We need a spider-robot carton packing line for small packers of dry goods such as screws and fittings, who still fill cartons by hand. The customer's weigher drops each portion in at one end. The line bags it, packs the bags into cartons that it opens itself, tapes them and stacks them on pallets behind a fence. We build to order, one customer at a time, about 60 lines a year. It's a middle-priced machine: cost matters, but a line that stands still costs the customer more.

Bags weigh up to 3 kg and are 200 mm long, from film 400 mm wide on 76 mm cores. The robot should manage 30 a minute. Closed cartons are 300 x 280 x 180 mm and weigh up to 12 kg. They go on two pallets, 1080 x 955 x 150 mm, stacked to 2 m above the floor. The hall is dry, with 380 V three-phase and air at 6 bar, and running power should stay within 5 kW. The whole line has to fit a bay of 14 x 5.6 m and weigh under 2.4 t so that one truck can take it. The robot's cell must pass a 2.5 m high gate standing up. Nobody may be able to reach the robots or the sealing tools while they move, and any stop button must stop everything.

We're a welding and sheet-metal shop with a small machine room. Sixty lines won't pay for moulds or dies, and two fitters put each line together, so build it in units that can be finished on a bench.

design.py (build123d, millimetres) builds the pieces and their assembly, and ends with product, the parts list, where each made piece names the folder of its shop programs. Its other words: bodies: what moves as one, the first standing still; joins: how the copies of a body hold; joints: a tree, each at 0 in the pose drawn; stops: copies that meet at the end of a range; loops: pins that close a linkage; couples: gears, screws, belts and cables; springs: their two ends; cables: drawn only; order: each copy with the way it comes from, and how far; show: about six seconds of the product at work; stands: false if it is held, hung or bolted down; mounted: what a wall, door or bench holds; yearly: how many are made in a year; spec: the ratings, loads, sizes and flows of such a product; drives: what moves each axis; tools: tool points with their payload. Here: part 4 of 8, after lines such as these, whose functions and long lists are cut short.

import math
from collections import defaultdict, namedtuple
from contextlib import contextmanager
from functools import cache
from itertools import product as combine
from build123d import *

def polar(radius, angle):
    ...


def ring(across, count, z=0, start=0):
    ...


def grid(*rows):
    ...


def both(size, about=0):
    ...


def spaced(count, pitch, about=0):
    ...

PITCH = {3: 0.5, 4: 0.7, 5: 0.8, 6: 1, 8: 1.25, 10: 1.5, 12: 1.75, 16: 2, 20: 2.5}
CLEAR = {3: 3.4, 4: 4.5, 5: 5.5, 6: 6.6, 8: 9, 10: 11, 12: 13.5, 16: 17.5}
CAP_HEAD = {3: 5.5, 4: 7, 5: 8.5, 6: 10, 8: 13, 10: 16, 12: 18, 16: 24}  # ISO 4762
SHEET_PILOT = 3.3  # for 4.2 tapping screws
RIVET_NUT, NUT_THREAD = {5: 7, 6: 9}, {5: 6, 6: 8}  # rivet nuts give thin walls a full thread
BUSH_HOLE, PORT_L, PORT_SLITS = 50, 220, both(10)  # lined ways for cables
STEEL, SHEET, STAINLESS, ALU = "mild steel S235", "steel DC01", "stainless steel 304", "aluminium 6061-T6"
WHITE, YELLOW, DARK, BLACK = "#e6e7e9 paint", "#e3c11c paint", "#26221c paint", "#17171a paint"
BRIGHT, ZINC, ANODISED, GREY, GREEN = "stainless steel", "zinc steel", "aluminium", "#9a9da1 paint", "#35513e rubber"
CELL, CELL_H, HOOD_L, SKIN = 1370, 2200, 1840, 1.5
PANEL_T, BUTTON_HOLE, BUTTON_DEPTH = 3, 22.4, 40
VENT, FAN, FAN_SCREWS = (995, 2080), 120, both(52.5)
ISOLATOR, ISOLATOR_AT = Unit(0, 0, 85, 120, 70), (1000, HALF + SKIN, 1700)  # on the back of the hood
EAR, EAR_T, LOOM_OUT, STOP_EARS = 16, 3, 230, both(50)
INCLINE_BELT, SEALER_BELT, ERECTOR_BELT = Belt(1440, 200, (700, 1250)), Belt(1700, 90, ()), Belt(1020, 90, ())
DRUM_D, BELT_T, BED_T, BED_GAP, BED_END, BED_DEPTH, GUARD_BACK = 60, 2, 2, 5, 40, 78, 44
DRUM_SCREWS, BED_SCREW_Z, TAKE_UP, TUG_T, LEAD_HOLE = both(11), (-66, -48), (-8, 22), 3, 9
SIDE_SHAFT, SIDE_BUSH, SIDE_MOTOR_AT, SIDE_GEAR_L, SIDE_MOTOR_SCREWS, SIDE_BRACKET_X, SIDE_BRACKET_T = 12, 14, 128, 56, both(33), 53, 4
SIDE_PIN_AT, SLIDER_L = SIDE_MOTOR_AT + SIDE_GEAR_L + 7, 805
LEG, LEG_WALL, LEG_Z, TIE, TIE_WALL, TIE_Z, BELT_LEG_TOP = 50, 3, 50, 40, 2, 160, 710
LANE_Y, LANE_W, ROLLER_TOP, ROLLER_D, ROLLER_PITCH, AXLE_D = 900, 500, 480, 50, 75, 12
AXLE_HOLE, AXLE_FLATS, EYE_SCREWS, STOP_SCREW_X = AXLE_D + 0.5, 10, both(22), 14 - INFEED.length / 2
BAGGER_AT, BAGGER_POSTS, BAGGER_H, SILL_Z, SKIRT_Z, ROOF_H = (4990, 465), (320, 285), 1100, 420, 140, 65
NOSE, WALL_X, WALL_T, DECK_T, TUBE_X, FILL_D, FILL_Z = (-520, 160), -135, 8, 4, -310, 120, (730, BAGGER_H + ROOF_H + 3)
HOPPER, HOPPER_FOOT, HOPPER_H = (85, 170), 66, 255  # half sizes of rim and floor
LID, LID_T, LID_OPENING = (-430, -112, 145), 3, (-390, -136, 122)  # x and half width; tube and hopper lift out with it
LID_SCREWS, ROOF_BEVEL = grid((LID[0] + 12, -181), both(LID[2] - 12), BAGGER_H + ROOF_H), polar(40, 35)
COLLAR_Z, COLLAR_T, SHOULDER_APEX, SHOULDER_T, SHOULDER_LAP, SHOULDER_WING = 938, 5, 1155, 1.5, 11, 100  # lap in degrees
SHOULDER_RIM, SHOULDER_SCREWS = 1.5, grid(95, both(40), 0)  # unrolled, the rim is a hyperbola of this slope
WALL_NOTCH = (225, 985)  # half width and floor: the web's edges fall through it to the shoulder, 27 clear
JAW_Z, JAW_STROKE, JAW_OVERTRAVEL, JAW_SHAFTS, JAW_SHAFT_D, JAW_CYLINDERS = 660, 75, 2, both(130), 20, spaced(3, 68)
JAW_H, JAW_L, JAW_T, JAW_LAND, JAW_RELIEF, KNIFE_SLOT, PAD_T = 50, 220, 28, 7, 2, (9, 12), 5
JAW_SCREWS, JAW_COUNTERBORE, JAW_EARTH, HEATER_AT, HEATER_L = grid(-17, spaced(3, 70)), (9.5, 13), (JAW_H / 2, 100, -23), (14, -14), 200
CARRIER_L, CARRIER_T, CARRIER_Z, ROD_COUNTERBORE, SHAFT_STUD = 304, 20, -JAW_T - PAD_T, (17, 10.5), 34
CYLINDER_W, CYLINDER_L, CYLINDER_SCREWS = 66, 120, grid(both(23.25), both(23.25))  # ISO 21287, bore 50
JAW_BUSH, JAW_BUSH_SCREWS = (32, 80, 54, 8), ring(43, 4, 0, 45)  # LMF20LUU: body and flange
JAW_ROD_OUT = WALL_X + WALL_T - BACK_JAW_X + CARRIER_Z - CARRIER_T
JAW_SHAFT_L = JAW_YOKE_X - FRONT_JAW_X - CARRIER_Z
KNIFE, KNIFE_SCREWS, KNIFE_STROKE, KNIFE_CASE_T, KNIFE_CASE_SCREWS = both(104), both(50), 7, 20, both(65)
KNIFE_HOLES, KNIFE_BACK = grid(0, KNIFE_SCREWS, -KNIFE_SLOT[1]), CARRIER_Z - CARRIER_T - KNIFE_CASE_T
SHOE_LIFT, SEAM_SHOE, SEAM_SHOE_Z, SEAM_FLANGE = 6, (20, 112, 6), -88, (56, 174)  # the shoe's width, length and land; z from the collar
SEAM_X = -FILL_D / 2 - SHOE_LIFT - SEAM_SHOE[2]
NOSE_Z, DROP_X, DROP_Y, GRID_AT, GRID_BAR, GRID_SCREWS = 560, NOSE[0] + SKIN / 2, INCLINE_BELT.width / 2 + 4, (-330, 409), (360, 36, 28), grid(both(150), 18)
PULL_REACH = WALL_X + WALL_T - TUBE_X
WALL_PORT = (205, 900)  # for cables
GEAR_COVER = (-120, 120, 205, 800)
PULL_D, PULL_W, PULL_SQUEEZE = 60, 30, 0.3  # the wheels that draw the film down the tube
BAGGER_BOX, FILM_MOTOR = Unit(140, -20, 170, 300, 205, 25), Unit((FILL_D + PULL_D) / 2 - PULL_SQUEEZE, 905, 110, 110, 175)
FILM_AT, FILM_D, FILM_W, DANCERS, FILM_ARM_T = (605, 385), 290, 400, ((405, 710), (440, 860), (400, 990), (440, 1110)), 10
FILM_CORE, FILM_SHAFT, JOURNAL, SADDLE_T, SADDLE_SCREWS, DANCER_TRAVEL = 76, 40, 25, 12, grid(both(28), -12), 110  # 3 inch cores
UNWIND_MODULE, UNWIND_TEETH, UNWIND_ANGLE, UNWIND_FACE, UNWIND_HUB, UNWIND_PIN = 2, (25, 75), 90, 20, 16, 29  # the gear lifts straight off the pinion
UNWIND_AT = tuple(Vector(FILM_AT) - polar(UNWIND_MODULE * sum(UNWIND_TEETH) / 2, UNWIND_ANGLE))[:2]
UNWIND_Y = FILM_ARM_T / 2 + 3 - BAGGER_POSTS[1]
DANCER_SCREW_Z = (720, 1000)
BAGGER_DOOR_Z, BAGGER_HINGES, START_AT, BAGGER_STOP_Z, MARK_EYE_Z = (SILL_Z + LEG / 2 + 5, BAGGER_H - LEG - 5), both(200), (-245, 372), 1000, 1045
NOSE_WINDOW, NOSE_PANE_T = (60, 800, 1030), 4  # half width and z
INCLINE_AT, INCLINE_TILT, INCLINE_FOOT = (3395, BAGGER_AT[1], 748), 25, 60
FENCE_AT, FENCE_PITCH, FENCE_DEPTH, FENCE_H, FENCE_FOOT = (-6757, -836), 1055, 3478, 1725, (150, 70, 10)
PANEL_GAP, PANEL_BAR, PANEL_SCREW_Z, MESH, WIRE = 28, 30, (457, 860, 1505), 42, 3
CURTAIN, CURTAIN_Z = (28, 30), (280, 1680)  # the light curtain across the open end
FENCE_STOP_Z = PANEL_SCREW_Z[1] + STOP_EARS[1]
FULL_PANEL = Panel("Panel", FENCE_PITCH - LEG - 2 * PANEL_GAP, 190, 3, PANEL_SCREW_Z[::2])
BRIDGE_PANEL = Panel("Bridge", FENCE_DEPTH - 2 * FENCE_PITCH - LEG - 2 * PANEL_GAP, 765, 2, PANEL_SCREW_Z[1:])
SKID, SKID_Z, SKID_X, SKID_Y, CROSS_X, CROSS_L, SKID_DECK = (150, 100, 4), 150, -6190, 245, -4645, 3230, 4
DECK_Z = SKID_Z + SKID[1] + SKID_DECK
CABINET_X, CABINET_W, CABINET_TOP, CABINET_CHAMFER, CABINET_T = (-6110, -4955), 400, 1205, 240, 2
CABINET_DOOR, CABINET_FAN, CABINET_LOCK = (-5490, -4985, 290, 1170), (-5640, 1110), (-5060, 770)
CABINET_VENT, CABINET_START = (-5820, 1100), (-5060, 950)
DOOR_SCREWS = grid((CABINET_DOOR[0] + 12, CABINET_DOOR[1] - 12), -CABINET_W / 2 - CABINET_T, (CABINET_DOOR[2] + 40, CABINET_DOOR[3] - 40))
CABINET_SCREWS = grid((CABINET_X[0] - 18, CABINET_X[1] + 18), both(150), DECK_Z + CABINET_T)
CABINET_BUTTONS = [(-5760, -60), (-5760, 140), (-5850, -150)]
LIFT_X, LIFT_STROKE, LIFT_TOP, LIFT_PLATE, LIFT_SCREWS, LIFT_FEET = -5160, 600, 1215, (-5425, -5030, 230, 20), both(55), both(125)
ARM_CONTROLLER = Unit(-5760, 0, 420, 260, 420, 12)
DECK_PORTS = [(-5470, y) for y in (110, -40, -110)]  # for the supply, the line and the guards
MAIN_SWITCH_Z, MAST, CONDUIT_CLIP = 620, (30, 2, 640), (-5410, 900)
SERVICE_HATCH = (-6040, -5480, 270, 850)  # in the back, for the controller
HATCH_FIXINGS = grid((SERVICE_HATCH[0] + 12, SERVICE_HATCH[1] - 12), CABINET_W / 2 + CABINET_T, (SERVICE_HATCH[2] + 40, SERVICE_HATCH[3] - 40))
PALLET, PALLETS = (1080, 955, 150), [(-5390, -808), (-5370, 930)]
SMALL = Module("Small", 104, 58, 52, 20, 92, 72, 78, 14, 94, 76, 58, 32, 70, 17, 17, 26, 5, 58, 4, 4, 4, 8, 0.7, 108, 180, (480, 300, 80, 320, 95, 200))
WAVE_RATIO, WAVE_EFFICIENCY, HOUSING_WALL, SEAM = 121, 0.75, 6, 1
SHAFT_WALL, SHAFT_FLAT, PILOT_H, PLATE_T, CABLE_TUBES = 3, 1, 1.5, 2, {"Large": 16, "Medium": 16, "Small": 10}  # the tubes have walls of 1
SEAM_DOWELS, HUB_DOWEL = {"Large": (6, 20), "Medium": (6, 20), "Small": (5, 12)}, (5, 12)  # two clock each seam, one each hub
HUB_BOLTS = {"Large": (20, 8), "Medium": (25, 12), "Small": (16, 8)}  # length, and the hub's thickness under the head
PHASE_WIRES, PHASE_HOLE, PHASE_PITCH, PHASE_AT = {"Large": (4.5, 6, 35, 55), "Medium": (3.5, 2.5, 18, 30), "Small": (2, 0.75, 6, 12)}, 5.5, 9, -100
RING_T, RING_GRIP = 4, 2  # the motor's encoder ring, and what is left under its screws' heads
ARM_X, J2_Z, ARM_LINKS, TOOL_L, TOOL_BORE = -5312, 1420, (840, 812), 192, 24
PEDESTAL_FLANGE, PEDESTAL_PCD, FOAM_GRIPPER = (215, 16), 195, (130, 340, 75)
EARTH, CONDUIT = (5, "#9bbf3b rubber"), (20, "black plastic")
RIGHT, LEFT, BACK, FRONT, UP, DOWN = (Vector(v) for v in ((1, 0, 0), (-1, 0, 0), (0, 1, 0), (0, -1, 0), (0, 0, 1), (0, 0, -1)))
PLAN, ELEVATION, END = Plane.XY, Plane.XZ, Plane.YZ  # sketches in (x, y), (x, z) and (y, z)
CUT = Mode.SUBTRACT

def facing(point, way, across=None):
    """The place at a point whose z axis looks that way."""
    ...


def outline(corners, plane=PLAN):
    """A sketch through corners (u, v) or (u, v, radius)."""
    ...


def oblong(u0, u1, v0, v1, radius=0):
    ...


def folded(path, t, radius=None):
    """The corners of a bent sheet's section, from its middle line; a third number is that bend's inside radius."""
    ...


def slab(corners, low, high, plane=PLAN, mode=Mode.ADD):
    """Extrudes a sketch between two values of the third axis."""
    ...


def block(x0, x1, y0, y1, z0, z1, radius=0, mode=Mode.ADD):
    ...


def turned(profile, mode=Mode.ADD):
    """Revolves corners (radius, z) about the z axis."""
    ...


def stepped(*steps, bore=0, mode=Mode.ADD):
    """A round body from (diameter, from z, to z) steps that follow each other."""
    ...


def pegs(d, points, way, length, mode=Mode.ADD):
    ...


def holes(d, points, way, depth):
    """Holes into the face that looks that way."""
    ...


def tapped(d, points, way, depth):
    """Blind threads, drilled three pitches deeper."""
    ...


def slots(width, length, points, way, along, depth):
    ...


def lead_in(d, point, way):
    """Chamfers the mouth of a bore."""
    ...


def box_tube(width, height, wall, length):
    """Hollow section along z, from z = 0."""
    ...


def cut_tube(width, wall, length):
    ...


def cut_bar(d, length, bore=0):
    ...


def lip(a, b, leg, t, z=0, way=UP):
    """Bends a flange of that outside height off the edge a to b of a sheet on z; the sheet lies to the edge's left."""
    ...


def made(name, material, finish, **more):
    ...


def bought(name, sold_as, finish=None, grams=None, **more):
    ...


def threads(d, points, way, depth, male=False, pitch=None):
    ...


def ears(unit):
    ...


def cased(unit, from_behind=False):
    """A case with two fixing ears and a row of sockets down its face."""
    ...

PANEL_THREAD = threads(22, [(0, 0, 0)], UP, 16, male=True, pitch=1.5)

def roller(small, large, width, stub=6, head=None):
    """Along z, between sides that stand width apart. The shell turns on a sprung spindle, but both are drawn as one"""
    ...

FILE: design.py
@made("Bagger roof", SHEET, "#8e8f91 paint")
def make_bagger_roof():
    x, y = (v + LEG / 2 - 14 for v in BAGGER_POSTS)
    corners = [(x, y), (-x, y), (NOSE[0], NOSE[1]), (NOSE[0], -NOSE[1]), (-x, -y), (x, -y)]
    with BuildPart() as roof:
        slab(corners, ROOF_H - SKIN, ROOF_H)
        for a, b in zip(corners, corners[1:]):
            run = (Vector(b) - Vector(a)).normalized() * 2
            lip(tuple(Vector(a) + run)[:2], tuple(Vector(b) - run)[:2], ROOF_H, SKIN, ROOF_H - SKIN, DOWN)
        top = ROOF_H - SKIN / 2
        slab(folded([(x - SKIN, top), (x + 3, top), (x + 3 + ROOF_BEVEL[0], top - ROOF_BEVEL[1])], SKIN), *both(y - 2), ELEVATION)  # the film runs in under this bevel
        block(*LID_OPENING[:2], *both(LID_OPENING[2]), ROOF_H - SKIN, ROOF_H, 20, CUT)
        holes(RIVET_NUT[5], [(x, y, ROOF_H) for x, y, _ in LID_SCREWS], UP, SKIN)
    return roof.part


@made("Tube lid", STAINLESS, BRIGHT)
def make_tube_lid():
    with BuildPart() as lid:
        block(*LID[:2], *both(LID[2]), 0, LID_T, 10)
        holes(FILL_D + 0.4, [(TUBE_X, 0, LID_T)], UP, LID_T)
        holes(CLEAR[5], [(x, y, LID_T) for x, y, _ in LID_SCREWS], UP, LID_T)
    return lid.part


NOSE_CORNER = (-BAGGER_POSTS[0] - LEG / 2 - 15, BAGGER_POSTS[1] - 8)
WINDOW_WAY = (Vector(NOSE_CORNER[0], -NOSE_CORNER[1]) - Vector(NOSE[0], -NOSE[1])).cross(UP).normalized()
WINDOW_PLACE = facing(Vector(NOSE[0] + NOSE_CORNER[0], -NOSE[1] - NOSE_CORNER[1]) / 2 + WINDOW_WAY * SKIN / 2, WINDOW_WAY, UP.cross(WINDOW_WAY))
WINDOW_SCREWS = grid(both(NOSE_WINDOW[0] + 12), NOSE_WINDOW[1:], NOSE_PANE_T)


@made("Bagger nose", SHEET, "#c9cbcd paint")
def make_bagger_nose():
    (x, y), (half, low, high) = NOSE_CORNER, NOSE_WINDOW
    with BuildPart() as nose:
        slab(folded([(x + 15, -y), (x, -y), (NOSE[0], -NOSE[1]), (NOSE[0], NOSE[1]), (x, y), (x + 15, y)], SKIN), NOSE_Z, BAGGER_H - 4)
        slab(oblong(*both(DROP_Y + SKIN), GRID_AT[1] - 7, NOSE_Z), DROP_X - SKIN, DROP_X, END)  # closes the shaft down to the light grid
        extrude(outline(oblong(-half, half, low, high, 10), Plane(WINDOW_PLACE)), 2 * SKIN, both=True, mode=CUT)
        holes(SHEET_PILOT, [(WINDOW_PLACE * Pos(u, v)).position for u, v, _ in WINDOW_SCREWS], WINDOW_WAY, SKIN)
        holes(BUTTON_HOLE, [(NOSE[0] - SKIN / 2, 0, BAGGER_STOP_Z)], LEFT, SKIN)  # for the stop button
    return nose.part


@made("Nose pane", "PC", "clear")
def make_nose_pane():
    half, low, high = NOSE_WINDOW
    with BuildPart() as pane:
        block(*both(half + 24), low - 14, high + 14, 0, NOSE_PANE_T, 8)
        holes(5, WINDOW_SCREWS, UP, NOSE_PANE_T)
    return pane.part


@made("Bagger wall", STEEL, "#77797c paint")
def make_bagger_wall():
    face = WALL_X + WALL_T
    with BuildPart() as wall:
        slab(oblong(*both(BAGGER_POSTS[1] - LEG / 2), SILL_Z - LEG / 2, BAGGER_H), WALL_X, face, END)
        holes(PULL_D + 4, grid(face, both(FILM_MOTOR.y), FILM_MOTOR.z), RIGHT, WALL_T)
        holes(BUSH_HOLE, grid(face, both(WALL_PORT[0]), WALL_PORT[1]), RIGHT, WALL_T)
        slab(oblong(*both(WALL_NOTCH[0]), WALL_NOTCH[1], BAGGER_H + 20, 15), WALL_X, face, END, CUT)
        holes(24, grid(face, JAW_CYLINDERS[::2], JAW_Z), RIGHT, WALL_T)
        holes(CLEAR[8], [(face, y + u, JAW_Z + v) for y in JAW_CYLINDERS for u, v in CYLINDER_SCREWS], RIGHT, WALL_T)
        holes(JAW_BUSH[0] + 0.5, grid(face, JAW_SHAFTS, JAW_Z), RIGHT, WALL_T)
        holes(5, [(face, y + u, JAW_Z + v) for y in JAW_SHAFTS for u, v, _ in JAW_BUSH_SCREWS], RIGHT, WALL_T)
        holes(5, grid(face, both(FILM_MOTOR.y), [FILM_MOTOR.z + z for _, z, _ in ears(FILM_MOTOR)]), RIGHT, WALL_T)
    return wall.part


@made("Fill tube", STAINLESS, BRIGHT)
def make_fill_tube():
    return cut_bar(FILL_D, FILL_Z[1] - FILL_Z[0], FILL_D - 4)


HOPPER_SIDES = [Plane((side * HOPPER_FOOT, 0, 0), BACK * side, (side * HOPPER_H, 0, HOPPER_FOOT - HOPPER[0])) for side in (-1, 1)]


@made("Hopper trough", STAINLESS, BRIGHT)
def make_hopper_trough():
    with BuildPart() as trough:
        slab(folded([(-HOPPER[1], HOPPER_H), (-HOPPER_FOOT, SKIN / 2), (HOPPER_FOOT, SKIN / 2), (HOPPER[1], HOPPER_H)], SKIN), *both(HOPPER[0] + 5), END)
        for plane in HOPPER_SIDES:
            split(bisect_by=plane, keep=Keep.BOTTOM)
        holes(FILL_D - 6, [(0, 0, SKIN)], UP, SKIN)
    return trough.part


@made("Hopper cheek", STAINLESS, BRIGHT)
def make_hopper_cheek():
    foot, rim, length = HOPPER_FOOT + 2, HOPPER[1] + 2, math.hypot(HOPPER_H, HOPPER[0] - HOPPER_FOOT)
    with BuildPart() as cheek:
        slab([(-foot, 0.3), (foot, 0.3), (rim, length, 3), (-rim, length, 3)], 0, SKIN)
    return cheek.part


@made("Forming collar", STAINLESS, BRIGHT)
def make_forming_collar():
    """Carries the forming shoulder, and on a flange in front the seam's cylinder."""
    (width, drop), face, wall = SEAM_FLANGE, SEAM_X + KNIFE_BACK, PULL_REACH - WALL_T
    front = face + COLLAR_T
    with BuildPart() as collar:
        slab([(front, -width / 2), (front + 10, -width / 2), (front + 35, -75, 30), (0, -110, 30), (wall, -110), (wall, 110), (0, 110, 30), (front + 35, 75, 30), (front + 10, width / 2), (front, width / 2)], 0, COLLAR_T)
        lip((front, width / 2), (front, -width / 2), drop, COLLAR_T, way=DOWN)
        holes(FILL_D + 16, [(0, 0, COLLAR_T)], UP, COLLAR_T)
        holes(CLEAR[6], SHOULDER_SCREWS, DOWN, COLLAR_T)
        slab(oblong(-11, 11, *both(59, SEAM_SHOE_Z), 5), face - COLLAR_T, face, END, CUT)  # for the cylinder's yoke
        holes(5, grid(face, 0, [SEAM_SHOE_Z + z for z in KNIFE_CASE_SCREWS]), RIGHT, COLLAR_T)
    return collar.part


def shoulder_section(angle):
    """Neck and wing at an angle from the film's side. The wing is the neck mirrored in the rim's own plane, so that every thread of the web has the same way to go."""
    u, t, bore = math.radians(angle), SHOULDER_T, FILL_D / 2 + 1.5
    root = math.hypot(1, u / SHOULDER_RIM)
    rim, rise, bend = SHOULDER_APEX - COLLAR_Z - COLLAR_T - bore * SHOULDER_RIM ** 2 * (root - 1), u / root, root ** -3
    slope = min(math.degrees(math.atan2(1 + rise ** 2 - bend ** 2, 2 * bend)), 72)
    inner = bore + 2.5 * t * max(0, angle / (180 + SHOULDER_LAP)) ** 3  # one end of the neck laps over the other
    length = 0.5 + SHOULDER_WING * math.exp(-abs(angle / 100) ** 3)
    (out, drop), neck = polar(length, slope), inner + t
    corners = [(inner, 0), (neck, 0), (neck, rim - 4 * t), (neck + out, rim - drop - 4 * t), (neck + out, rim - drop), (neck, rim), (inner, rim)]
    return outline(corners, Plane((0, 0, 0), polar(1, angle), polar(1, angle - 90)))


@bought("Forming shoulder", "forming shoulder for a tube of 120 and a web of 400 with lap seam, dimpled stainless steel", BRIGHT, 1500, threads=threads(6, SHOULDER_SCREWS, DOWN, 10))
def make_forming_shoulder():
    """The web arrives level on +x, and is wrapped down into the neck"""
    with BuildPart() as shoulder:
        block(35, 115, -55, 55, 0, 10, 4)
        holes(FILL_D + 3 + SHOULDER_T, [(0, 0, 10)], UP, 10)
        holes(6, SHOULDER_SCREWS, DOWN, 10)
        loft([shoulder_section(angle) for angle in spaced(24, 2 * (180 + SHOULDER_LAP) / 23)])
    return shoulder.part


@bought("Seam heater", "sealing shoe for a lap seam on an insulating back, 220 V 200 W, with thermocouple and thermal fuse", ANODISED, 120, threads=threads(4, KNIFE_HOLES, DOWN, 8))
def make_seam_heater():
    """Measured as the knife is: it sits on a cylinder of the same kind."""
    width, length, land = SEAM_SHOE
    with BuildPart() as heater:
        block(*both(width / 2), *both(length / 2), -KNIFE_SLOT[1], 0, 2)
        block(*both(land), *both(length / 2), 0, land)
        holes(4, KNIFE_HOLES, DOWN, 8)
    return heater.part


@made("Bag chute", STAINLESS, BRIGHT)
def make_bag_chute():
    """Leads the falling bag onto the incline"""
    back = WALL_X - SKIN / 2
    with BuildPart() as chute:
        slab(folded([(back, SILL_Z + 35), (back, SILL_Z), (back - 190, SILL_Z - 190)], SKIN), *both(DROP_Y), ELEVATION)
    return chute.part


@made("Drop cheek", STAINLESS, BRIGHT)
def make_drop_cheek():
    """The chute's side wall, which reaches down between the incline's guides; the light grid looks through its slot."""
    x, z = GRID_AT
    with BuildPart() as cheek:
        slab([(DROP_X, NOSE_Z), (DROP_X, 290, 8), (TUBE_X - 5, 196, 8), (WALL_X, SILL_Z - 10), (WALL_X, NOSE_Z)], *both(SKIN / 2), ELEVATION)
        slots(12, GRID_BAR[0] - 30, [(x, -SKIN / 2, z)], FRONT, RIGHT, SKIN)
        holes(CLEAR[5], [(x + u, -SKIN / 2, z + v) for u, v in GRID_SCREWS], FRONT, SKIN)
    return cheek.part


@made("Nose floor", STAINLESS, BRIGHT)
def make_nose_floor():
    """Closes the jaws' room from below, beside the shaft and round a post."""
    (px, py), (x, y), front = BAGGER_POSTS, NOSE_CORNER, NOSE[0] + 1
    left, right = both(LEG / 2 + 1, -px)
    with BuildPart() as floor:
        slab([(front, DROP_Y), (WALL_X, DROP_Y), (WALL_X, py + 11), (right, py + 11), (right, py - LEG / 2 - 1), (left, py - LEG / 2 - 1), (left, y - 1), (x, y - 1), (front, NOSE[1] - 0.5)], *both(SKIN / 2))
    return floor.part


@bought("Light grid", "safety light grid 24 V, type 4, resolution 14, field 330, 10 ms; one bar sends and one receives", YELLOW, 420, threads=threads(5, [(*p, 0) for p in GRID_SCREWS], DOWN, 16))
def make_light_grid():
    """The beams lie in the plane y = 0."""
    length, high, deep = GRID_BAR
    with BuildPart() as bar:
        block(*both(length / 2), *both(high / 2, high / 4), 0, deep, 3)
        slots(10, length - 32, [(0, 0, 0)], DOWN, RIGHT, 1)
        holes(5, [(*p, 0) for p in GRID_SCREWS], DOWN, 16)
    return bar.part


JAW_DRIVE = "compact cylinder ISO 21287, 50 x 75, 6 bar, with two end switches"


@bought("Jaw cylinder", JAW_DRIVE, ANODISED, 900, threads=[t for way, z in ((UP, 0), (DOWN, -CYLINDER_L)) for t in threads(8, [(*p, z) for p in CYLINDER_SCREWS], way, 14)])
def make_jaw_cylinder():
    with BuildPart() as case:
        block(*both(CYLINDER_W / 2), *both(CYLINDER_W / 2), -CYLINDER_L, 0, 5)
        stepped((50.05, 14.95 - CYLINDER_L, -14.95), (20.05, -14.95, 0), mode=CUT)
        for way, z in ((UP, 0), (DOWN, -CYLINDER_L)):
            holes(8, [(*p, z) for p in CYLINDER_SCREWS], way, 14)
    return case.part


@bought("Jaw ram", JAW_DRIVE, "steel", 420, threads=threads(10, [(0, 0, JAW_ROD_OUT)], UP, 18))
def make_jaw_ram():
    with BuildPart() as ram:
        stepped((50, 15 - CYLINDER_L, -15 - JAW_STROKE), (20, -15 - JAW_STROKE, JAW_ROD_OUT))
        holes(10, [(0, 0, JAW_ROD_OUT)], UP, 18)
    return ram.part


@bought("Jaw shaft", f"hardened and ground shaft 20 h6 x {JAW_SHAFT_L:g}, with a stud M10 at each end and spanner flats", "steel", 1180,
        threads=threads(10, [(0, 0, 0)], UP, SHAFT_STUD, male=True) + threads(10, [(0, 0, JAW_SHAFT_L)], DOWN, SHAFT_STUD, male=True))
def make_jaw_shaft():
    with BuildPart() as shaft:
        stepped((10, -SHAFT_STUD, 0), (JAW_SHAFT_D, 0, JAW_SHAFT_L), (10, JAW_SHAFT_L, JAW_SHAFT_L + SHAFT_STUD))
        with Locations(*grid(both(JAW_SHAFT_D / 2), 0, JAW_SHAFT_L - 15)):
            Box(3, JAW_SHAFT_D, 10, mode=CUT)
    return shaft.part


@bought("Jaw bush", "flanged linear ball bush LMF20LUU", "steel", 260)
def make_jaw_bush():
    d, length, flange, t = JAW_BUSH
    with BuildPart() as bush:
        stepped((d, t - length, 0), (flange, 0, t), bore=JAW_SHAFT_D + 0.04)
        holes(CLEAR[5], JAW_BUSH_SCREWS, DOWN, t)
    return bush.part


def carrier_bar(length, rods):
    """Its face is z = 0, and y runs across the bag."""
    block(*both(JAW_H / 2), *both(length / 2), -CARRIER_T, 0)
    holes(CLEAR[10], grid(0, rods, 0), UP, CARRIER_T)
    holes(ROD_COUNTERBORE[0], grid(0, rods, 0), UP, ROD_COUNTERBORE[1])
    holes(5, [(*p, 0) for p in JAW_SCREWS], UP, CARRIER_T)


@made("Front carrier", STEEL, ZINC)
def make_front_carrier():
    """Drawn at both ends, it bows 0.02 over the bag's width. A second one is the yoke at the shafts' other end."""
    with BuildPart() as carrier:
        carrier_bar(CARRIER_L, JAW_CYLINDERS[1])
        holes(CLEAR[10], grid(0, JAW_SHAFTS, 0), UP, CARRIER_T)
        holes(8.5, grid(0, KNIFE_SCREWS, 0), UP, CARRIER_T)
        holes(5, grid(0, KNIFE_CASE_SCREWS, 0), UP, CARRIER_T)
    return carrier.part


@made("Back carrier", STEEL, ZINC)
def make_back_carrier():
    with BuildPart() as carrier:
        carrier_bar(JAW_L, JAW_CYLINDERS[::2])
    return carrier.part


@made("Sealing jaw", ALU, ANODISED)
def make_sealing_jaw():
    """The two lands lie in z = 0, and y runs across the bag; a slot takes the knife, a through bore the heater, so that it can be driven out."""
    land = KNIFE_SLOT[0] / 2 + JAW_LAND
    with BuildPart() as jaw:
        block(*both(JAW_H / 2), *both(JAW_L / 2), -JAW_T, -JAW_RELIEF)
        block(*both(land), *both(JAW_L / 2), -JAW_RELIEF, 0)
        block(*both(KNIFE_SLOT[0] / 2), *both(JAW_L / 2), -KNIFE_SLOT[1], 0, mode=CUT)
        holes(CLEAR[5], [(*p, 0) for p in JAW_SCREWS], UP, JAW_T)
        holes(JAW_COUNTERBORE[0], [(*p, 0) for p in JAW_SCREWS], UP, JAW_COUNTERBORE[1])
        holes(8.5, grid(0, KNIFE_SCREWS, -JAW_T), DOWN, JAW_T)
        holes(10.1, [(HEATER_AT[0], JAW_L / 2, HEATER_AT[1])], BACK, JAW_L)
        holes(4, [(JAW_H / 2, JAW_L / 2 - 30, HEATER_AT[1])], RIGHT, JAW_H / 2 - HEATER_AT[0])
        tapped(4, [JAW_EARTH], RIGHT, 18)
    return jaw.part


@bought("Jaw heater", "cartridge heater 10 x 200, 220 V 300 W, with thermocouple and thermal fuse", BRIGHT, 90)
def make_jaw_heater():
    return cut_bar(10, HEATER_L)


@bought("Jaw pad", "heat insulating board 5, glass and mica, ground, cut to size and drilled", "#c9b98a paint", 110)
def make_jaw_pad():
    """Backs the whole jaw."""
    with BuildPart() as pad:
        block(*both(JAW_H / 2), *both(JAW_L / 2), 0, PAD_T)
        holes(CLEAR[5], [(*p, PAD_T) for p in JAW_SCREWS], UP, PAD_T)
        holes(8.5, grid(0, KNIFE_SCREWS, PAD_T), UP, PAD_T)
    return pad.part


@bought("Bag knife", "hardened serrated bag knife, 208 long, on a base 8.8 x 6", "steel", 95, threads=threads(4, KNIFE_HOLES, DOWN, 5.8))
def make_bag_knife():
    """At rest it lies 0.5 below the jaw's face."""
    floor, half = -KNIFE_SLOT[1], KNIFE_SLOT[0] / 2 - 0.1
    with BuildPart() as knife:
        slab([(-half, floor), (half, floor), (half, floor + 6), (0.8, floor + 6.5), (0.8, -3), (0, -0.5), (-0.8, -3), (-0.8, floor + 6.5), (-half, floor + 6)], *KNIFE, ELEVATION)
        holes(4, KNIFE_HOLES, DOWN, 5.8)
    return knife.part


KNIFE_DRIVE = "flat guided cylinder 25 x 7 with hollow guide rods, 6 bar, seals for 200 C"
KNIFE_YOKE = KNIFE_BACK - KNIFE_STROKE - 7


@bought("Knife cylinder", KNIFE_DRIVE, ANODISED, 260)
def make_knife_cylinder():
    with BuildPart() as case:
        block(-18, 18, -73, 73, KNIFE_BACK, KNIFE_BACK + KNIFE_CASE_T, 4)
        holes(8.05, grid(0, KNIFE_SCREWS, KNIFE_BACK), DOWN, KNIFE_CASE_T)
        holes(10.05, [(0, 0, KNIFE_BACK)], DOWN, 4)
        holes(25.05, [(0, 0, KNIFE_BACK + 3.95)], DOWN, KNIFE_STROKE + 6.1)
        holes(CLEAR[5], grid(0, KNIFE_CASE_SCREWS, KNIFE_BACK), DOWN, KNIFE_CASE_T)
    return case.part


@bought("Knife ram", KNIFE_DRIVE, "steel", 150)
def make_knife_ram():
    with BuildPart() as ram:
        block(-10, 10, -58, 58, KNIFE_YOKE, KNIFE_BACK - KNIFE_STROKE, 6)
        pegs(8, KNIFE_HOLES, DOWN, -KNIFE_SLOT[1] - KNIFE_YOKE)
        pegs(10, [(0, 0, KNIFE_YOKE)], UP, KNIFE_BACK + 4 - KNIFE_YOKE)
        pegs(25, [(0, 0, KNIFE_BACK + 4)], UP, 6)
        holes(CLEAR[4], KNIFE_HOLES, UP, -KNIFE_SLOT[1] - KNIFE_YOKE)
    return ram.part


@made("Gear cover", SHEET, "#c8c8ca paint")
def make_gear_cover():
    left, right, side, top = GEAR_COVER
    with BuildPart() as cover:
        slab(folded([(-side, SILL_Z + LEG / 2 + DECK_T), (-side, top - BED_T / 2), (side, top - BED_T / 2), (side, SILL_Z + LEG / 2 + DECK_T)], BED_T), left, right, END)
    return cover.part


@bought("Bagger controller", "bagger control box 380/220 V 2.5 kW, EtherCAT, with circuit breaker, safety relay, three inverters, temperature loops, valves with a dump valve, and 24 V supply", "black plastic", 9000)
def make_bagger_controller():
    return cased(BAGGER_BOX)


@made("Controller shelf", STEEL, BLACK)
def make_controller_shelf():
    with BuildPart() as shelf:
        block(*both(BAGGER_BOX.width / 2, BAGGER_BOX.y), *both(GEAR_COVER[2] + 10), 0, 3, 5)
        holes(RIVET_NUT[5], [(BAGGER_BOX.y, BAGGER_BOX.z + y, 3) for _, y, _ in ears(BAGGER_BOX)], UP, 3)
    return shelf.part


FILM_DRIVE = "film pull gear motor 380 V 180 W, 12.5:1, with bearing nose and rubber-covered wheel 60"


@bought("Film motor", FILM_DRIVE, "#c4c5c7 paint", 4600)
def make_film_motor():
    with BuildPart() as motor:
        block(*both(20), *both(FILM_MOTOR.height / 2 + EAR), 0, EAR_T, 3)
        block(*both(FILM_MOTOR.width / 2), *both(FILM_MOTOR.height / 2), 0, 45, 8)
        stepped((FILM_MOTOR.width, 45, FILM_MOTOR.depth))
        pegs(50, [(0, 0, 0)], DOWN, PULL_REACH - PULL_W)
        stepped((20.1, -PULL_REACH, 15), (72, 15, 40), mode=CUT)
        slots(CLEAR[5], 16, ears(FILM_MOTOR), UP, RIGHT, EAR_T)  # to set the wheel's squeeze, and to draw it back for threading
    return motor.part


@bought("Pull wheel", FILM_DRIVE, "#3a3a3c rubber", 1100, material="rubber NBR")
def make_pull_wheel():
    with BuildPart() as wheel:
        stepped((PULL_D, *both(PULL_W / 2, -PULL_REACH)), (20, PULL_W / 2 - PULL_REACH, 15.1), (70, 15.1, 39.9))
    return wheel.part


@made("Film arm", STEEL, WHITE)
def make_film_arm():
    """The front arm's lug carries the gear motor, and covers the gears' nip."""
    (x, z), (u, v), root = FILM_AT, UNWIND_AT, BAGGER_POSTS[0] + LEG / 2
    with BuildPart() as arm:
        slab([(root, z - 20), (x - 40, z - 20, 20), (x - 40, v - 45, 15), (x + 30, v - 45, 15), (x + 55, v, 30), (x + 55, z + 55, 30), (root, z + 55)], *both(FILM_ARM_T / 2), ELEVATION)
        slab(oblong(*both(JOURNAL / 2 + 2, x), z - JOURNAL / 2 - 2, z + 80, 5), *both(FILM_ARM_T / 2), ELEVATION, CUT)
        slots(30, 170, [(x - 130, -FILM_ARM_T / 2, z + 18)], FRONT, RIGHT, FILM_ARM_T)
        holes(SIDE_SHAFT + 5, [(u, -FILM_ARM_T / 2, v)], FRONT, FILM_ARM_T)
        holes(5, [(x + dx, -FILM_ARM_T / 2, z + dz) for dx, dz in SADDLE_SCREWS] + [(u, -FILM_ARM_T / 2, v + dz) for dz in SIDE_MOTOR_SCREWS], FRONT, FILM_ARM_T)
    return arm.part


def spur_gear(teeth, bore, hub, pin):
    """20 degree involute teeth with 0.1 of backlash, from z = 0; the hub behind them is cross drilled."""
    pitch, angle = UNWIND_MODULE * teeth / 2, math.radians(20)
    base, root = pitch * math.cos(angle), pitch - 1.25 * UNWIND_MODULE

    def flank(radius, side):
        roll = math.acos(base / radius)
        return polar(radius, side * math.degrees((math.pi / 2 - 0.1 / UNWIND_MODULE) / teeth + math.tan(angle) - angle - math.tan(roll) + roll))

    near, far = ([flank(r, side) for r in (max(base, root), pitch, pitch + UNWIND_MODULE)] for side in (-1, 1))
    with BuildSketch() as tooth:
        with BuildLine():
            ThreePointArc(*near)
            ThreePointArc(*far)
            Line(near[2], far[2])
            Polyline(near[0], (root - 1, near[0][1]), (root - 1, far[0][1]), far[0])
        make_face()
    with BuildPart() as gear:
        with BuildSketch() as wheel:
            Circle(root)
            with PolarLocations(0, teeth, -UNWIND_ANGLE):
                add(tooth.sketch)
        extrude(wheel.sketch, UNWIND_FACE)
        stepped((hub, UNWIND_FACE, UNWIND_FACE + UNWIND_HUB))
        holes(bore + 0.04, [(0, 0, 0)], DOWN, UNWIND_FACE + UNWIND_HUB)
        holes(pin, [(hub / 2, 0, UNWIND_PIN)], RIGHT, hub)
    return gear.part


@bought("Unwind pinion", "steel spur gear with hub, module 2, 25 teeth, 20 wide, bore 12", "blackened steel", 350)
def make_unwind_pinion():
    return spur_gear(UNWIND_TEETH[0], SIDE_SHAFT, 28, 5)


@bought("Unwind gear", "steel spur gear with hub, module 2, 75 teeth, 20 wide, bore 40", "blackened steel", 2750)
def make_unwind_gear():
    return spur_gear(UNWIND_TEETH[1], FILM_SHAFT, 60, 6)


PINION_PIN = -UNWIND_Y - UNWIND_PIN - BAGGER_POSTS[1] - FILM_ARM_T / 2


@made("Unwind shaft", "stainless steel 303", BRIGHT)
def make_unwind_shaft():
    """From the gear motor's face; z runs into the motor."""
    pins = (PINION_PIN, SIDE_PIN_AT - SIDE_MOTOR_AT)
    with BuildPart() as shaft:
        stepped((SIDE_SHAFT, pins[0] - 8, pins[1] + 7))
        holes(5, grid(SIDE_SHAFT / 2, 0, pins), RIGHT, SIDE_SHAFT)
    return shaft.part


@made("Gear guard", SHEET, WHITE)
def make_gear_guard():
    """From the pinion's axis, along the gears' common tangent: it leaves 5 under the teeth, on the side where they run in."""
    floor, cheek = -UNWIND_MODULE * (UNWIND_TEETH[0] / 2 + 1) - 5 - BED_T / 2, UNWIND_Y + UNWIND_FACE + 4
    with BuildPart() as guard:
        slab(folded([(FILM_ARM_T / 2 - BAGGER_POSTS[1], floor), (cheek, floor), (cheek, 18)], BED_T), 0, 86, END)
        holes(32, [(0, cheek + BED_T, 0)], BACK, 2 * BED_T)
    return guard.part


@made("Film saddle", "acetal (POM)", "white plastic")
def make_film_saddle():
    """A plain bearing, from which the spindle is lifted to change the roll"""
    with BuildPart() as saddle:
        block(-38, 38, -30, 22, 0, SADDLE_T, 6)
        slots(JOURNAL + 0.2, 100, [(0, 50 - JOURNAL / 2, SADDLE_T)], UP, BACK, SADDLE_T)
        holes(CLEAR[5], [(*p, SADDLE_T) for p in SADDLE_SCREWS], UP, SADDLE_T)
    return saddle.part


@made("Film spindle", ALU, ANODISED)
def make_film_spindle():
    arm = BAGGER_POSTS[1] - FILM_ARM_T / 2 - 0.5
    with BuildPart() as spindle:
        stepped((JOURNAL, -arm - 25, -arm), (FILM_SHAFT, -arm, arm), (JOURNAL, arm, arm + 25))
        holes(6, [(FILM_SHAFT / 2, 0, UNWIND_Y + UNWIND_PIN)], RIGHT, FILM_SHAFT)
    return spindle.part


@bought("Film roll", "roll of bag film, 400 wide, on a 76 core", "#c6c6c6 plastic", 23000, material="PP")
def make_film_roll():
    return cut_bar(FILM_D, FILM_W, FILM_CORE)


@bought("Film collar", "core cone for 76 cores on a slit clamp collar, bore 40, with screw", ANODISED, 420)
def make_film_collar():
    with BuildPart() as cone:
        turned([(FILM_SHAFT / 2, -25), (FILM_CORE / 2 - 4, -25), (FILM_CORE / 2, -6), (FILM_CORE / 2, 0), (43, 0), (43, 19), (FILM_SHAFT / 2, 19)])
    return cone.part


@made("Dancer plate", STEEL, WHITE)
def make_dancer_plate():
    root = BAGGER_POSTS[0] - 12
    with BuildPart() as plate:
        slab([(root, 680, 5), (440, 680, 20), (480, 760, 30), (480, 1150, 20), (root + 60, 1150, 15), (root + 60, BAGGER_H - 60, 10), (root, BAGGER_H - 60, 5)], 0, 5, ELEVATION)
        holes(AXLE_HOLE, [(x, 0, z) for x, z in DANCERS[1:]], FRONT, 5)
        slots(AXLE_D + 0.2, AXLE_D + DANCER_TRAVEL, [(DANCERS[0][0], 0, DANCERS[0][1] + DANCER_TRAVEL / 2)], FRONT, UP, 5)  # the lowest roller hangs in a loop of film
        holes(CLEAR[6], grid(BAGGER_POSTS[0], 0, DANCER_SCREW_Z), FRONT, 5)
    return plate.part


@bought("Dancer roller", "steel film guide roller 40 x 2 x 620 with sealed bearings", ZINC, 1550)
def make_dancer_roller():
    return roller(40, 40, 2 * BAGGER_POSTS[1] + LEG)


def incline_point(x, z):
    return tuple((Pos(*INCLINE_AT) * Rot(Y=INCLINE_TILT) * Pos(x, 0, z)).position)[::2]


INCLINE_TOP, INCLINE_LOW = incline_point(INCLINE_BELT.stands[0] - 50, -30), incline_point(INCLINE_BELT.stands[1] + 70, -30)
INCLINE_LUGS = (3845, INCLINE_LOW[0] - 30)


@made("Incline side", STEEL, WHITE)
def make_incline_side():
    front, rear = INCLINE_LUGS
    with BuildPart() as side:
        slab([(front - 30, 0), (front + 30, 0), (front + 50, INCLINE_FOOT), (rear - 50, INCLINE_FOOT), (rear - 30, 0), (rear + 30, 0), INCLINE_LOW, (*INCLINE_TOP, 10), (front - 30, 130, 10)], 0, 3, ELEVATION)
        holes(CLEAR[6], [(x, 0, z) for x, z in (incline_point(x, BED_SCREW_Z[0]) for x in INCLINE_BELT.stands)], FRONT, 3)
    return side.part


@made("Anchor lug", STEEL, WHITE)
def make_anchor_lug():
    with BuildPart() as lug:
        slab([(-25, 0), (25, 0), (25, 40, 8), (-25, 40, 8)], 0, 5)
        holes(CLEAR[10], [(0, 24, 5)], UP, 5)
    return lug.part


@made("Incline guide", SHEET, "#d6d8db paint")
def make_incline_guide():
    with BuildPart() as guide:
        slab(folded([(1, -25), (1, 50), (22, 72)], BED_T), *both(INCLINE_BELT.length / 2 - 60), END)
    return guide.part


# ---- Fence
@made("Fence post", STEEL, YELLOW)
def make_fence_post():
    with BuildPart() as post:
        box_tube(LEG, LEG, LEG_WALL, FENCE_H - FENCE_FOOT[2])
        for way in (RIGHT, LEFT, FRONT, BACK):
            holes(RIVET_NUT[6], [way * LEG / 2 + UP * (z - FENCE_FOOT[2]) for z in PANEL_SCREW_Z], way, LEG_WALL)
        holes(RIVET_NUT[6], [(-LEG / 2, 0, FENCE_STOP_Z + STOP_EARS[1] - FENCE_FOOT[2])], LEFT, LEG_WALL)
    return post.part

@made("Fence foot", STEEL, YELLOW)
def make_fence_foot():
    length, width, t = FENCE_FOOT
    with BuildPart() as foot:
        block(*both(length / 2), *both(width / 2), 0, t, 8)
        holes(CLEAR[12], grid(both(length / 2 - 20), 0, t), UP, t)  # for floor anchors
    return foot.part


@bought("Light curtain", "safety light curtain 1400, type 4, 24 V; a sender and a receiver", "#e3c11c paint", 1500)
def make_light_curtain():
    width, depth = CURTAIN
    with BuildPart() as bar:
        block(*both(width / 2), *CURTAIN_Z, 0, depth, 3)
        holes(CLEAR[6], grid(0, PANEL_SCREW_Z[::2], depth), UP, depth)
        holes(CAP_HEAD[6] + 2, grid(0, PANEL_SCREW_Z[::2], depth), UP, depth - 4)
    return bar.part


def stile(panel):
    with BuildPart() as tube:
        box_tube(PANEL_BAR, PANEL_BAR, SKIN, FENCE_H - panel.low)
        for d, way in ((CLEAR[6], RIGHT), (CAP_HEAD[6] + 1, LEFT)):  # the screw's head passes the inner wall
            holes(d, [way * PANEL_BAR / 2 + UP * (z - panel.low) for z in panel.screws], way, SKIN)
    return tube.part


def wire_mesh(panel):
    columns, rows = int((panel.width - 20) / MESH), int((FENCE_H - panel.low - 10) / MESH)
    with BuildPart() as mesh:
        with Locations(*grid(0, spaced(rows + 1, MESH), WIRE / 2)):
            Box(columns * MESH + WIRE, WIRE, WIRE)
        with Locations(*grid(spaced(columns + 1, MESH), 0, 1.5 * WIRE)):
            Box(WIRE, rows * MESH + WIRE, WIRE)
    return mesh.part


@made("Panel stile", STEEL, YELLOW)
def make_panel_stile():
    return stile(FULL_PANEL)


@made("Panel rail", STEEL, YELLOW)
def make_panel_rail():
    return cut_tube(PANEL_BAR, SKIN, FULL_PANEL.width - 2 * PANEL_BAR)


@bought("Panel mesh", "welded wire mesh 42 x 42 x 3, cut to size", "#ecdf9a paint", 3600, material=STEEL)
def make_panel_mesh():
    return wire_mesh(FULL_PANEL)


@made("Bridge stile", STEEL, YELLOW)
def make_bridge_stile():
    return stile(BRIDGE_PANEL)


@made("Bridge rail", STEEL, YELLOW)
def make_bridge_rail():
    return cut_tube(PANEL_BAR, SKIN, BRIDGE_PANEL.width - 2 * PANEL_BAR)


@bought("Bridge mesh", "welded wire mesh 42 x 42 x 3, cut to size for the lane's opening", "#ecdf9a paint", 3000, material=STEEL)
def make_bridge_mesh():
    return wire_mesh(BRIDGE_PANEL)


@made("Panel spacer", STEEL, "#a8890f paint")
def make_panel_spacer():
    return cut_bar(16, PANEL_GAP, 10)


# ---- Palletizer base and cabinet
def skid(length, feet):
    """Its own y axis is up; the holes clear the stems of the feet."""
    with BuildPart() as beam:
        box_tube(*SKID, length)
        holes(24, grid(0, -SKID[1] / 2, feet), FRONT, SKID[2])
    return beam.part


SKID_L = CROSS_X - SKID[0] / 2 - SKID_X


@made("Skid", STEEL, DARK)
def make_skid():
    return skid(SKID_L, [60])


@made("Cross skid", STEEL, DARK)
def make_cross_skid():
    return skid(CROSS_L, [*both(CROSS_L / 2 - 55, CROSS_L / 2), *both(290, CROSS_L / 2)])


@made("Skid cap", STEEL, DARK)
def make_skid_cap():
    with BuildPart() as cap:
        block(*both(SKID[0] / 2), *both(SKID[1] / 2), 0, 3, 8)
    return cap.part


@bought("Skid foot", "levelling foot M20x120, base 130, with rubber pad and anchor holes", "black plastic", 800, threads=threads(20, [(0, 0, 170)], UP, 110, male=True))
def make_skid_foot():
    with BuildPart() as foot:
        turned([(0, 0), (65, 0), (65, 14), (22, 36), (14, 60), (10, 60), (10, 170), (0, 170)])
        holes(CLEAR[12], grid(0, both(50), 30), UP, 30)
    return foot.part


@made("Skid deck", STEEL, DARK)
def make_skid_deck():
    with BuildPart() as deck:
        block(SKID_X, CROSS_X, *both(SKID_Y + SKID[0] / 2 - 12), DECK_Z - SKID_DECK, DECK_Z)
        holes(RIVET_NUT[6], [(x, y, DECK_Z) for x, y, _ in CABINET_SCREWS], UP, SKID_DECK)
        holes(CLEAR[8], [(LIFT_X + x, y, DECK_Z) for x, y in grid(LIFT_FEET, LIFT_FEET)], UP, SKID_DECK)
        holes(BUTTON_HOLE, [(*p, DECK_Z) for p in DECK_PORTS], UP, SKID_DECK)
        holes(RIVET_NUT[5], [(ARM_CONTROLLER.y, y, DECK_Z) for _, y, _ in ears(ARM_CONTROLLER)], UP, SKID_DECK)
    return deck.part


@made("Lift bearer", STEEL, DARK)
def make_lift_bearer():
    """Under the deck, from skid to skid"""
    with BuildPart() as bar:
        block(-30, 30, -20, 0, *both(SKID_Y - SKID[0] / 2))
        holes(8, grid(0, 0, LIFT_FEET), BACK, 20)
    return bar.part


def cabinet_line(inset):
    (left, right), top = (CABINET_X[0] + inset, CABINET_X[1] - inset), CABINET_TOP - inset
    return [(left, DECK_Z + inset), (left, top - CABINET_CHAMFER), (left + CABINET_CHAMFER, top), (right, top), (right, DECK_Z + inset)]


@made("Cabinet shell", SHEET, "#dfe0e2 paint")
def make_cabinet_shell():
    line = cabinet_line(CABINET_T / 2)
    with BuildPart() as shell:
        slab(folded([(line[0][0] - 34, line[0][1]), *line, (line[-1][0] + 34, line[-1][1])], CABINET_T), *both(CABINET_W / 2 - CABINET_T), ELEVATION)
        block(*both(90, LIFT_X), *both(90), CABINET_TOP - 10, CABINET_TOP, 14, CUT)
        holes(CLEAR[6], CABINET_SCREWS, UP, CABINET_T)
        holes(BUSH_HOLE, [(ARM_X, 0, CABINET_TOP)], UP, CABINET_T)
        holes(BUTTON_HOLE, [(*p, CABINET_TOP) for p in CABINET_BUTTONS], UP, CABINET_T)
        holes(BUSH_HOLE, [(CABINET_X[0], 0, MAIN_SWITCH_Z)], LEFT, CABINET_T)
        holes(SHEET_PILOT, [(CABINET_X[0], 0, MAIN_SWITCH_Z + z) for _, z, _ in ears(ISOLATOR)], LEFT, CABINET_T)
        slots(8, 170, grid(CABINET_X[1], 40, spaced(12, 16, 700)), RIGHT, BACK, CABINET_T)
    return shell.part


@made("Cabinet back", SHEET, "#cfd0d3 paint")
def make_cabinet_back():
    x0, x1, z0, z1 = SERVICE_HATCH
    with BuildPart() as back:
        slab(cabinet_line(0), 0, CABINET_T, ELEVATION)
        slab(oblong(x0 + 24, x1 - 24, z0 + 20, z1 - 20, 10), 0, CABINET_T, ELEVATION, CUT)
        holes(SHEET_PILOT, [(x, 0, z) for x, _, z in HATCH_FIXINGS], FRONT, CABINET_T)
        holes(CLEAR[5], grid(both(18, CONDUIT_CLIP[0]), 0, CONDUIT_CLIP[1]), FRONT, CABINET_T)
    return back.part


CLIP_HOLES = grid(both(18), 0, 0)


@bought("Conduit clip", "clamp block for flexible conduit 20, with strain relief", "black plastic", 30, threads=threads(5, CLIP_HOLES, DOWN, 16))
def make_conduit_clip():
    with BuildPart() as clip:
        block(-25, 25, -15, 15, 0, 50, 3)
        holes(CONDUIT[0] + 0.2, [(0, 15, 35)], BACK, 30)
        holes(5, CLIP_HOLES, DOWN, 16)
    return clip.part


@made("Service hatch", SHEET, "#cfd0d3 paint")
def make_service_hatch():
    with BuildPart() as hatch:
        slab(oblong(*SERVICE_HATCH, 8), CABINET_W / 2, CABINET_W / 2 + CABINET_T, ELEVATION)
        holes(CLEAR[4], HATCH_FIXINGS, BACK, CABINET_T)
    return hatch.part


@made("Cabinet front", SHEET, "#cfd0d3 paint")
def make_cabinet_front():
    (x0, x1, z0, z1), (fx, fz) = CABINET_DOOR, CABINET_FAN
    with BuildPart() as front:
        slab(cabinet_line(0), 0, CABINET_T, ELEVATION)
        slab(oblong(x0 + 24, x1 - 24, z0 + 20, z1 - 20, 10), 0, CABINET_T, ELEVATION, CUT)
        holes(SHEET_PILOT, [(x, 0, z) for x, _, z in DOOR_SCREWS], FRONT, CABINET_T)
        slots(7, 90, grid(fx, 0, spaced(8, 12, fz)), FRONT, RIGHT, CABINET_T)
        slots(5, 60, grid(CABINET_VENT[0], 0, spaced(6, 12, CABINET_VENT[1])), FRONT, RIGHT, CABINET_T)
        holes(CLEAR[4], [(fx + d, 0, fz + d) for d in FAN_SCREWS], FRONT, CABINET_T)
    return front.part


@made("Cabinet door", SHEET, "#aaadb3 paint")
def make_cabinet_door():
    face = -CABINET_W / 2 - CABINET_T
    with BuildPart() as door:
        slab(oblong(*CABINET_DOOR, 8), face, face + CABINET_T, ELEVATION)
        holes(CLEAR[4], DOOR_SCREWS, FRONT, CABINET_T)
        holes(BUTTON_HOLE, [(x, face, z) for x, z in (CABINET_LOCK, CABINET_START)], FRONT, CABINET_T)
    return door.part


@bought("Key switch", "key switch 22 mm, 24 V", "black plastic", 50, threads=PANEL_THREAD)
def make_key_switch():
    with BuildPart() as switch:
        stepped((20, -BUTTON_DEPTH, -16), (22, -16, 0), (32, 0, 10))
        block(-3, 3, -13, 13, 10, 26, 2)
    return switch.part


@bought("Arm controller", "robot controller 380 V 3 kW with circuit breaker, 48 V bus supply of 60 A and 120 A for 3 s, lift drive, EtherCAT and safety inputs", "#3b4048 plastic", 18000)
def make_arm_controller():
    return cased(ARM_CONTROLLER)


LIFT = "electric lifting column, ball screw, 600 stroke, 2500 N, 48 V servo motor with brake and encoder"
LIFT_HOLES = grid(LIFT_SCREWS, LIFT_SCREWS, LIFT_TOP)


@bought("Lift column", LIFT, ANODISED, 24000)
def make_lift_column():
    with BuildPart() as column:
        block(-145, 145, -145, 145, DECK_Z, DECK_Z + 12, 10)
        block(-105, 105, -105, 105, DECK_Z + 12, CABINET_TOP - 20, 16)
        block(-82.1, 82.1, -82.1, 82.1, DECK_Z + 12, CABINET_TOP, 10, CUT)
        pegs(25, [(0, 0, DECK_Z)], UP, 880)
        block(-190, -105, -45, 45, DECK_Z + 12, DECK_Z + 230, 6)
        holes(CLEAR[8], grid(LIFT_FEET, LIFT_FEET, DECK_Z + 12), UP, 12)
    return column.part


@bought("Lift ram", LIFT, ANODISED, 13000, threads=threads(10, LIFT_HOLES, UP, 20))
def make_lift_ram():
    with BuildPart() as ram:
        block(-82, 82, -82, 82, DECK_Z + 12, LIFT_TOP, 10)
        block(-74, 74, -74, 74, DECK_Z + 70, LIFT_TOP - 25, mode=CUT)
        holes(25.2, [(0, 0, DECK_Z)], DOWN, 100)
        holes(10, LIFT_HOLES, UP, 20)
    return ram.part


@made("Lift plate", ALU, "#8f9298 paint")
def make_lift_plate():
    left, right, width, t = LIFT_PLATE
    with BuildPart() as plate:
        block(left, right, *both(width / 2), 0, t, 12)
        holes(CLEAR[10], [(LIFT_X + x, y, t) for x, y, _ in LIFT_HOLES], UP, t)
        holes(CAP_HEAD[10] + 2, [(LIFT_X + x, y, t) for x, y, _ in LIFT_HOLES], UP, 10.5)
        holes(8, [(ARM_X + x, y, t) for x, y, _ in ring(PEDESTAL_PCD, 6)], UP, t)
        holes(6, grid(ARM_X, both(PEDESTAL_PCD / 2), t), UP, t)
        holes(MAST[0] - 2 * MAST[1], [(ARM_X, 0, t)], UP, t)
    return plate.part


@made("Cable mast", ALU, "#8f9298 paint")
def make_cable_mast():
    """Leads the arm's wires through the cabinet's top at every height of the lift"""
    d, wall, length = MAST
    return cut_bar(d, length, d - 2 * wall)


@bought("Pallet", "nine-foot plastic pallet", "#2577e6 plastic", 11000, material="HDPE", prop=True)
def make_pallet():
    length, width, height = PALLET
    with BuildPart() as pallet:
        block(*both(length / 2), *both(width / 2), height - 45, height, 25)
        for x, y in grid(spaced(3, length / 2 - 70), spaced(3, width / 2 - 70)):
            block(*both(65, x), *both(65, y), 0, height - 45, 15)
    return pallet.part


# ---- Palletizer arm
Stack = namedtuple("Stack", "face flange shoulder gear stator stator_end wall back_wall brake_end encoder driver end")


def stack(m):
    """Where the parts of a module lie along its axis."""
    face, gear = -m.front, m.gear_l - m.front
    wall = gear + m.stator_l + 9
    back_wall = wall + m.width + 3
    brake_end = back_wall + round(0.22 * m.brake)
    return Stack(face, face + m.screw + 2, face + 3 * m.screw + 2, gear, gear + 3, wall - 6, wall, back_wall, brake_end, brake_end + 2, brake_end + 8, brake_end + 2 + RING_T)


def gear_screws(m, z):
    return ring((m.flange + m.gear) / 2, m.count, z, 180 / m.count)


def hub_screws(m, z):
    return ring(m.output - 3 * m.bolt, m.count, z)


def brake_screws(m, z):
    return ring(m.brake - 12, 3, z)


def retainer_screws(m, z):
    return ring(m.bearing + 10, 3, z, 60)


def hub_dowel(m, z):
    return ring(m.output - 3 * m.bolt, 1, z, 180 / m.count)


def radial(across, count, z, start=0):
    """Points round the z axis, each with its way outward."""
    return [(Vector(x, y, z), Vector(x, y).normalized()) for x, y, _ in ring(across, count, start=start)]


def pin_spots(m, across, z):
    return radial(across, m.count, z, 180 / m.count)


def cap_spots(m):
    return radial(m.d, 3, m.back - 7, 60)


def phase_holes(m, z):
    radius = (m.brake + m.stator) / 4
    return [(*polar(radius, angle), z) for angle in spaced(3, math.degrees(PHASE_PITCH / radius), PHASE_AT)]


def ring_screws(m, z):
    return ring(m.shaft + 9, 3, z)


def branch_place(m):
    """The mouth of the branch, its z axis pointing in."""
    return facing((m.mouth, 0, 0), LEFT, BACK)


def housing_body(m):
    with BuildPart() as body:
        stepped((m.d, SEAM - m.front, m.back))
        pegs(m.branch, [(0, 0, 0)], RIGHT, m.mouth)
        fillet([e for e in body.edges() if e.geom_type not in (GeomType.LINE, GeomType.CIRCLE)], 4)
    return body.part


def cable_way(m, end, mode):
    """The cored way through the branch, with its window into the room under the cap."""
    radius, floor = round(0.35 * m.hub), stack(m).back_wall + 3
    pegs(2 * radius, [(m.gear / 2 + 6, 0, 0)], RIGHT, end - m.gear / 2 - 6, mode)
    with BuildSketch(Plane.YZ) as window:
        Circle(radius)
        split(bisect_by=Plane.XZ.offset(-floor), keep=Keep.BOTTOM)
    extrude(window.sketch, end, dir=RIGHT, mode=mode)


def joint_housing(m):
    z, room = stack(m), m.d - 2 * HOUSING_WALL
    with BuildPart() as housing:
        add(housing_body(m))
        stepped((m.flange + 0.4, z.face, z.shoulder), (m.gear + 0.08, z.shoulder, z.gear + 1), (m.stator + 0.06, z.gear + 1, z.stator_end), (m.stator - 10, z.stator_end, z.wall),
                (m.bearing - 0.012, z.wall, z.wall + m.width), (m.bearing - 3, z.wall + m.width, z.back_wall), (room, z.back_wall, m.back), mode=CUT)
        for d, mouth in ((m.gear + 0.08, z.shoulder), (m.stator + 0.06, z.gear + 1), (m.bearing - 0.012, z.wall)):
            lead_in(d, (0, 0, mouth), DOWN)
        holes(m.hub + 0.06, [(m.mouth, 0, 0)], RIGHT, m.lap)
        lead_in(m.hub + 0.06, (m.mouth, 0, 0), RIGHT)
        cable_way(m, m.mouth, CUT)
        tapped(m.screw, gear_screws(m, z.shoulder), DOWN, 2 * m.screw + 3)
        holes(3 if m is SMALL else 4, brake_screws(m, z.back_wall), UP, z.back_wall - z.wall)
        holes(PHASE_HOLE, phase_holes(m, z.back_wall), UP, z.back_wall - z.stator_end)
        holes(3, retainer_screws(m, z.wall), DOWN, z.back_wall - z.wall)
        female_end(m, 0, branch_place(m))
        for at, way in cap_spots(m):
            holes(CLEAR[4], [at], way, HOUSING_WALL + 1)
    return housing.part


def joint_cap(m):
    outer, lip_r, end = m.d / 2, m.d / 2 - HOUSING_WALL - 0.25, m.back + m.cap
    edge = min(0.45 * m.cap, 20)
    with BuildPart() as cap:
        turned([(0, end), (outer - 4, end, edge), (outer, m.back), (lip_r, m.back), (lip_r, m.back - 14), (lip_r - 5, m.back - 14), (lip_r - 5, m.back + 3), (outer - 3.3, m.back + 6),
                (outer - 7, end - 3, edge - 3), (0, end - 3)])
        with Locations((0, 0, m.back - 14)), PolarLocations(lip_r - 6.5, 3, 60):
            Box(9, 11, 17, align=(Align.CENTER, Align.CENTER, Align.MIN))
        for at, way in cap_spots(m):
            holes(SHEET_PILOT, [at], way, HOUSING_WALL + 12)
    return cap.part


def male_end(m, z):
    """Radial threads in a spigot that runs from z over the lap."""
    for at, way in pin_spots(m, m.hub, z + m.lap / 2):
        holes(m.pins, [at], way, 2 * m.pins + 2.5)
        holes(round(m.pins - PITCH[m.pins], 1), [at], way, 2 * m.pins + 5)
    d, length = SEAM_DOWELS[m.name]
    for at, way in radial(m.hub, 4, z + m.lap / 2):  # the spigot fits in each quarter turn
        holes(d, [at], way, length - (m.branch - m.hub) / 2 + 2)


def female_end(m, z, place=Location()):
    for d, spots in ((m.pins + 0.2, pin_spots(m, m.branch, z + m.lap / 2)), (SEAM_DOWELS[m.name][0], radial(m.branch, 2, z + m.lap / 2))):
        for at, way in spots:
            holes(d, [(place * Pos(at)).position], (Rot(place.orientation) * Pos(way)).position, m.branch / 2 - m.hub / 2 + 1)


def joint_hub(m):
    face, r, bore, pilot = -m.front, m.hub / 2, CABLE_TUBES[m.name] / 2 + 0.03, m.output / 4
    with BuildPart() as hub:
        turned([(bore, face - m.lap), (r - 1, face - m.lap), (r, face - m.lap + 1), (r, face), (pilot, face), (pilot, face + PILOT_H - 0.3), (pilot - 0.3, face + PILOT_H), (bore, face + PILOT_H)])
        lead_in(2 * bore, (0, 0, face - m.lap), DOWN)
        holes(CLEAR[m.bolt], hub_screws(m, face), UP, m.lap)
        holes(CAP_HEAD[m.bolt] + 1, hub_screws(m, face - m.lap), DOWN, m.lap - HUB_BOLTS[m.name][1])
        holes(HUB_DOWEL[0], hub_dowel(m, face), UP, m.lap)
        male_end(m, face - m.lap)
    return hub.part


def cable_tube(m):
    """Turns with the output: it keeps the wires off the motor's shaft, and carries the output's encoder ring."""
    d = CABLE_TUBES[m.name]
    return cut_bar(d, m.lap + m.front + stack(m).driver + 7, d - 2)


def bearing_plate(m):
    with BuildPart() as plate:
        stepped((m.bearing + 18, 0, PLATE_T), bore=m.bearing - 3)
        holes(CLEAR[3], retainer_screws(m, PLATE_T), UP, PLATE_T)
    return plate.part


def output_ring(m):
    """Pushed on until its lip meets the tube's end. Driver, motor ring and brake lift off over it."""
    d = CABLE_TUBES[m.name]
    with BuildPart() as magnet:
        stepped((m.shaft - 1, -8, 1), bore=d - 2)
        holes(d, [(0, 0, -8)], DOWN, 8)
        lead_in(d, (0, 0, -8), DOWN)
    return magnet.part


def wave_case(m):
    z = stack(m)
    with BuildPart() as case:
        stepped((m.output + 12, z.face + 1, z.flange), (m.flange, z.flange, z.shoulder), (m.gear, z.shoulder, z.gear))
        stepped((m.output + 0.1, z.face, z.flange + 1), (m.output + 6.1, z.flange + 1, z.shoulder), (m.output - 2, z.shoulder, z.gear - 4), (m.shaft + 8.1, z.gear - 4, z.gear), mode=CUT)
        holes(CLEAR[m.screw], gear_screws(m, z.shoulder), UP, 2 * m.screw)
    return case.part


def wave_output(m):
    """The crossed roller bearing's inner ring and the flexspline."""
    z = stack(m)
    with BuildPart() as output:
        stepped((m.output, z.face, z.flange + 1.05), (m.output + 6, z.flange + 1.05, z.shoulder - 0.05), (m.output - 2.2, z.shoulder - 0.05, z.gear - 5))
        stepped((m.shaft + 8.1, z.face, z.shoulder + 2), (m.output - 5, z.shoulder + 2, z.gear), mode=CUT)
        holes(m.bolt, hub_screws(m, z.face), DOWN, 2 * m.bolt + 2)
        holes(m.output / 2 + 0.03, [(0, 0, z.face)], DOWN, 2 * PILOT_H)
        holes(HUB_DOWEL[0], hub_dowel(m, z.face), DOWN, HUB_DOWEL[1] / 2 + 1)
    return output.part
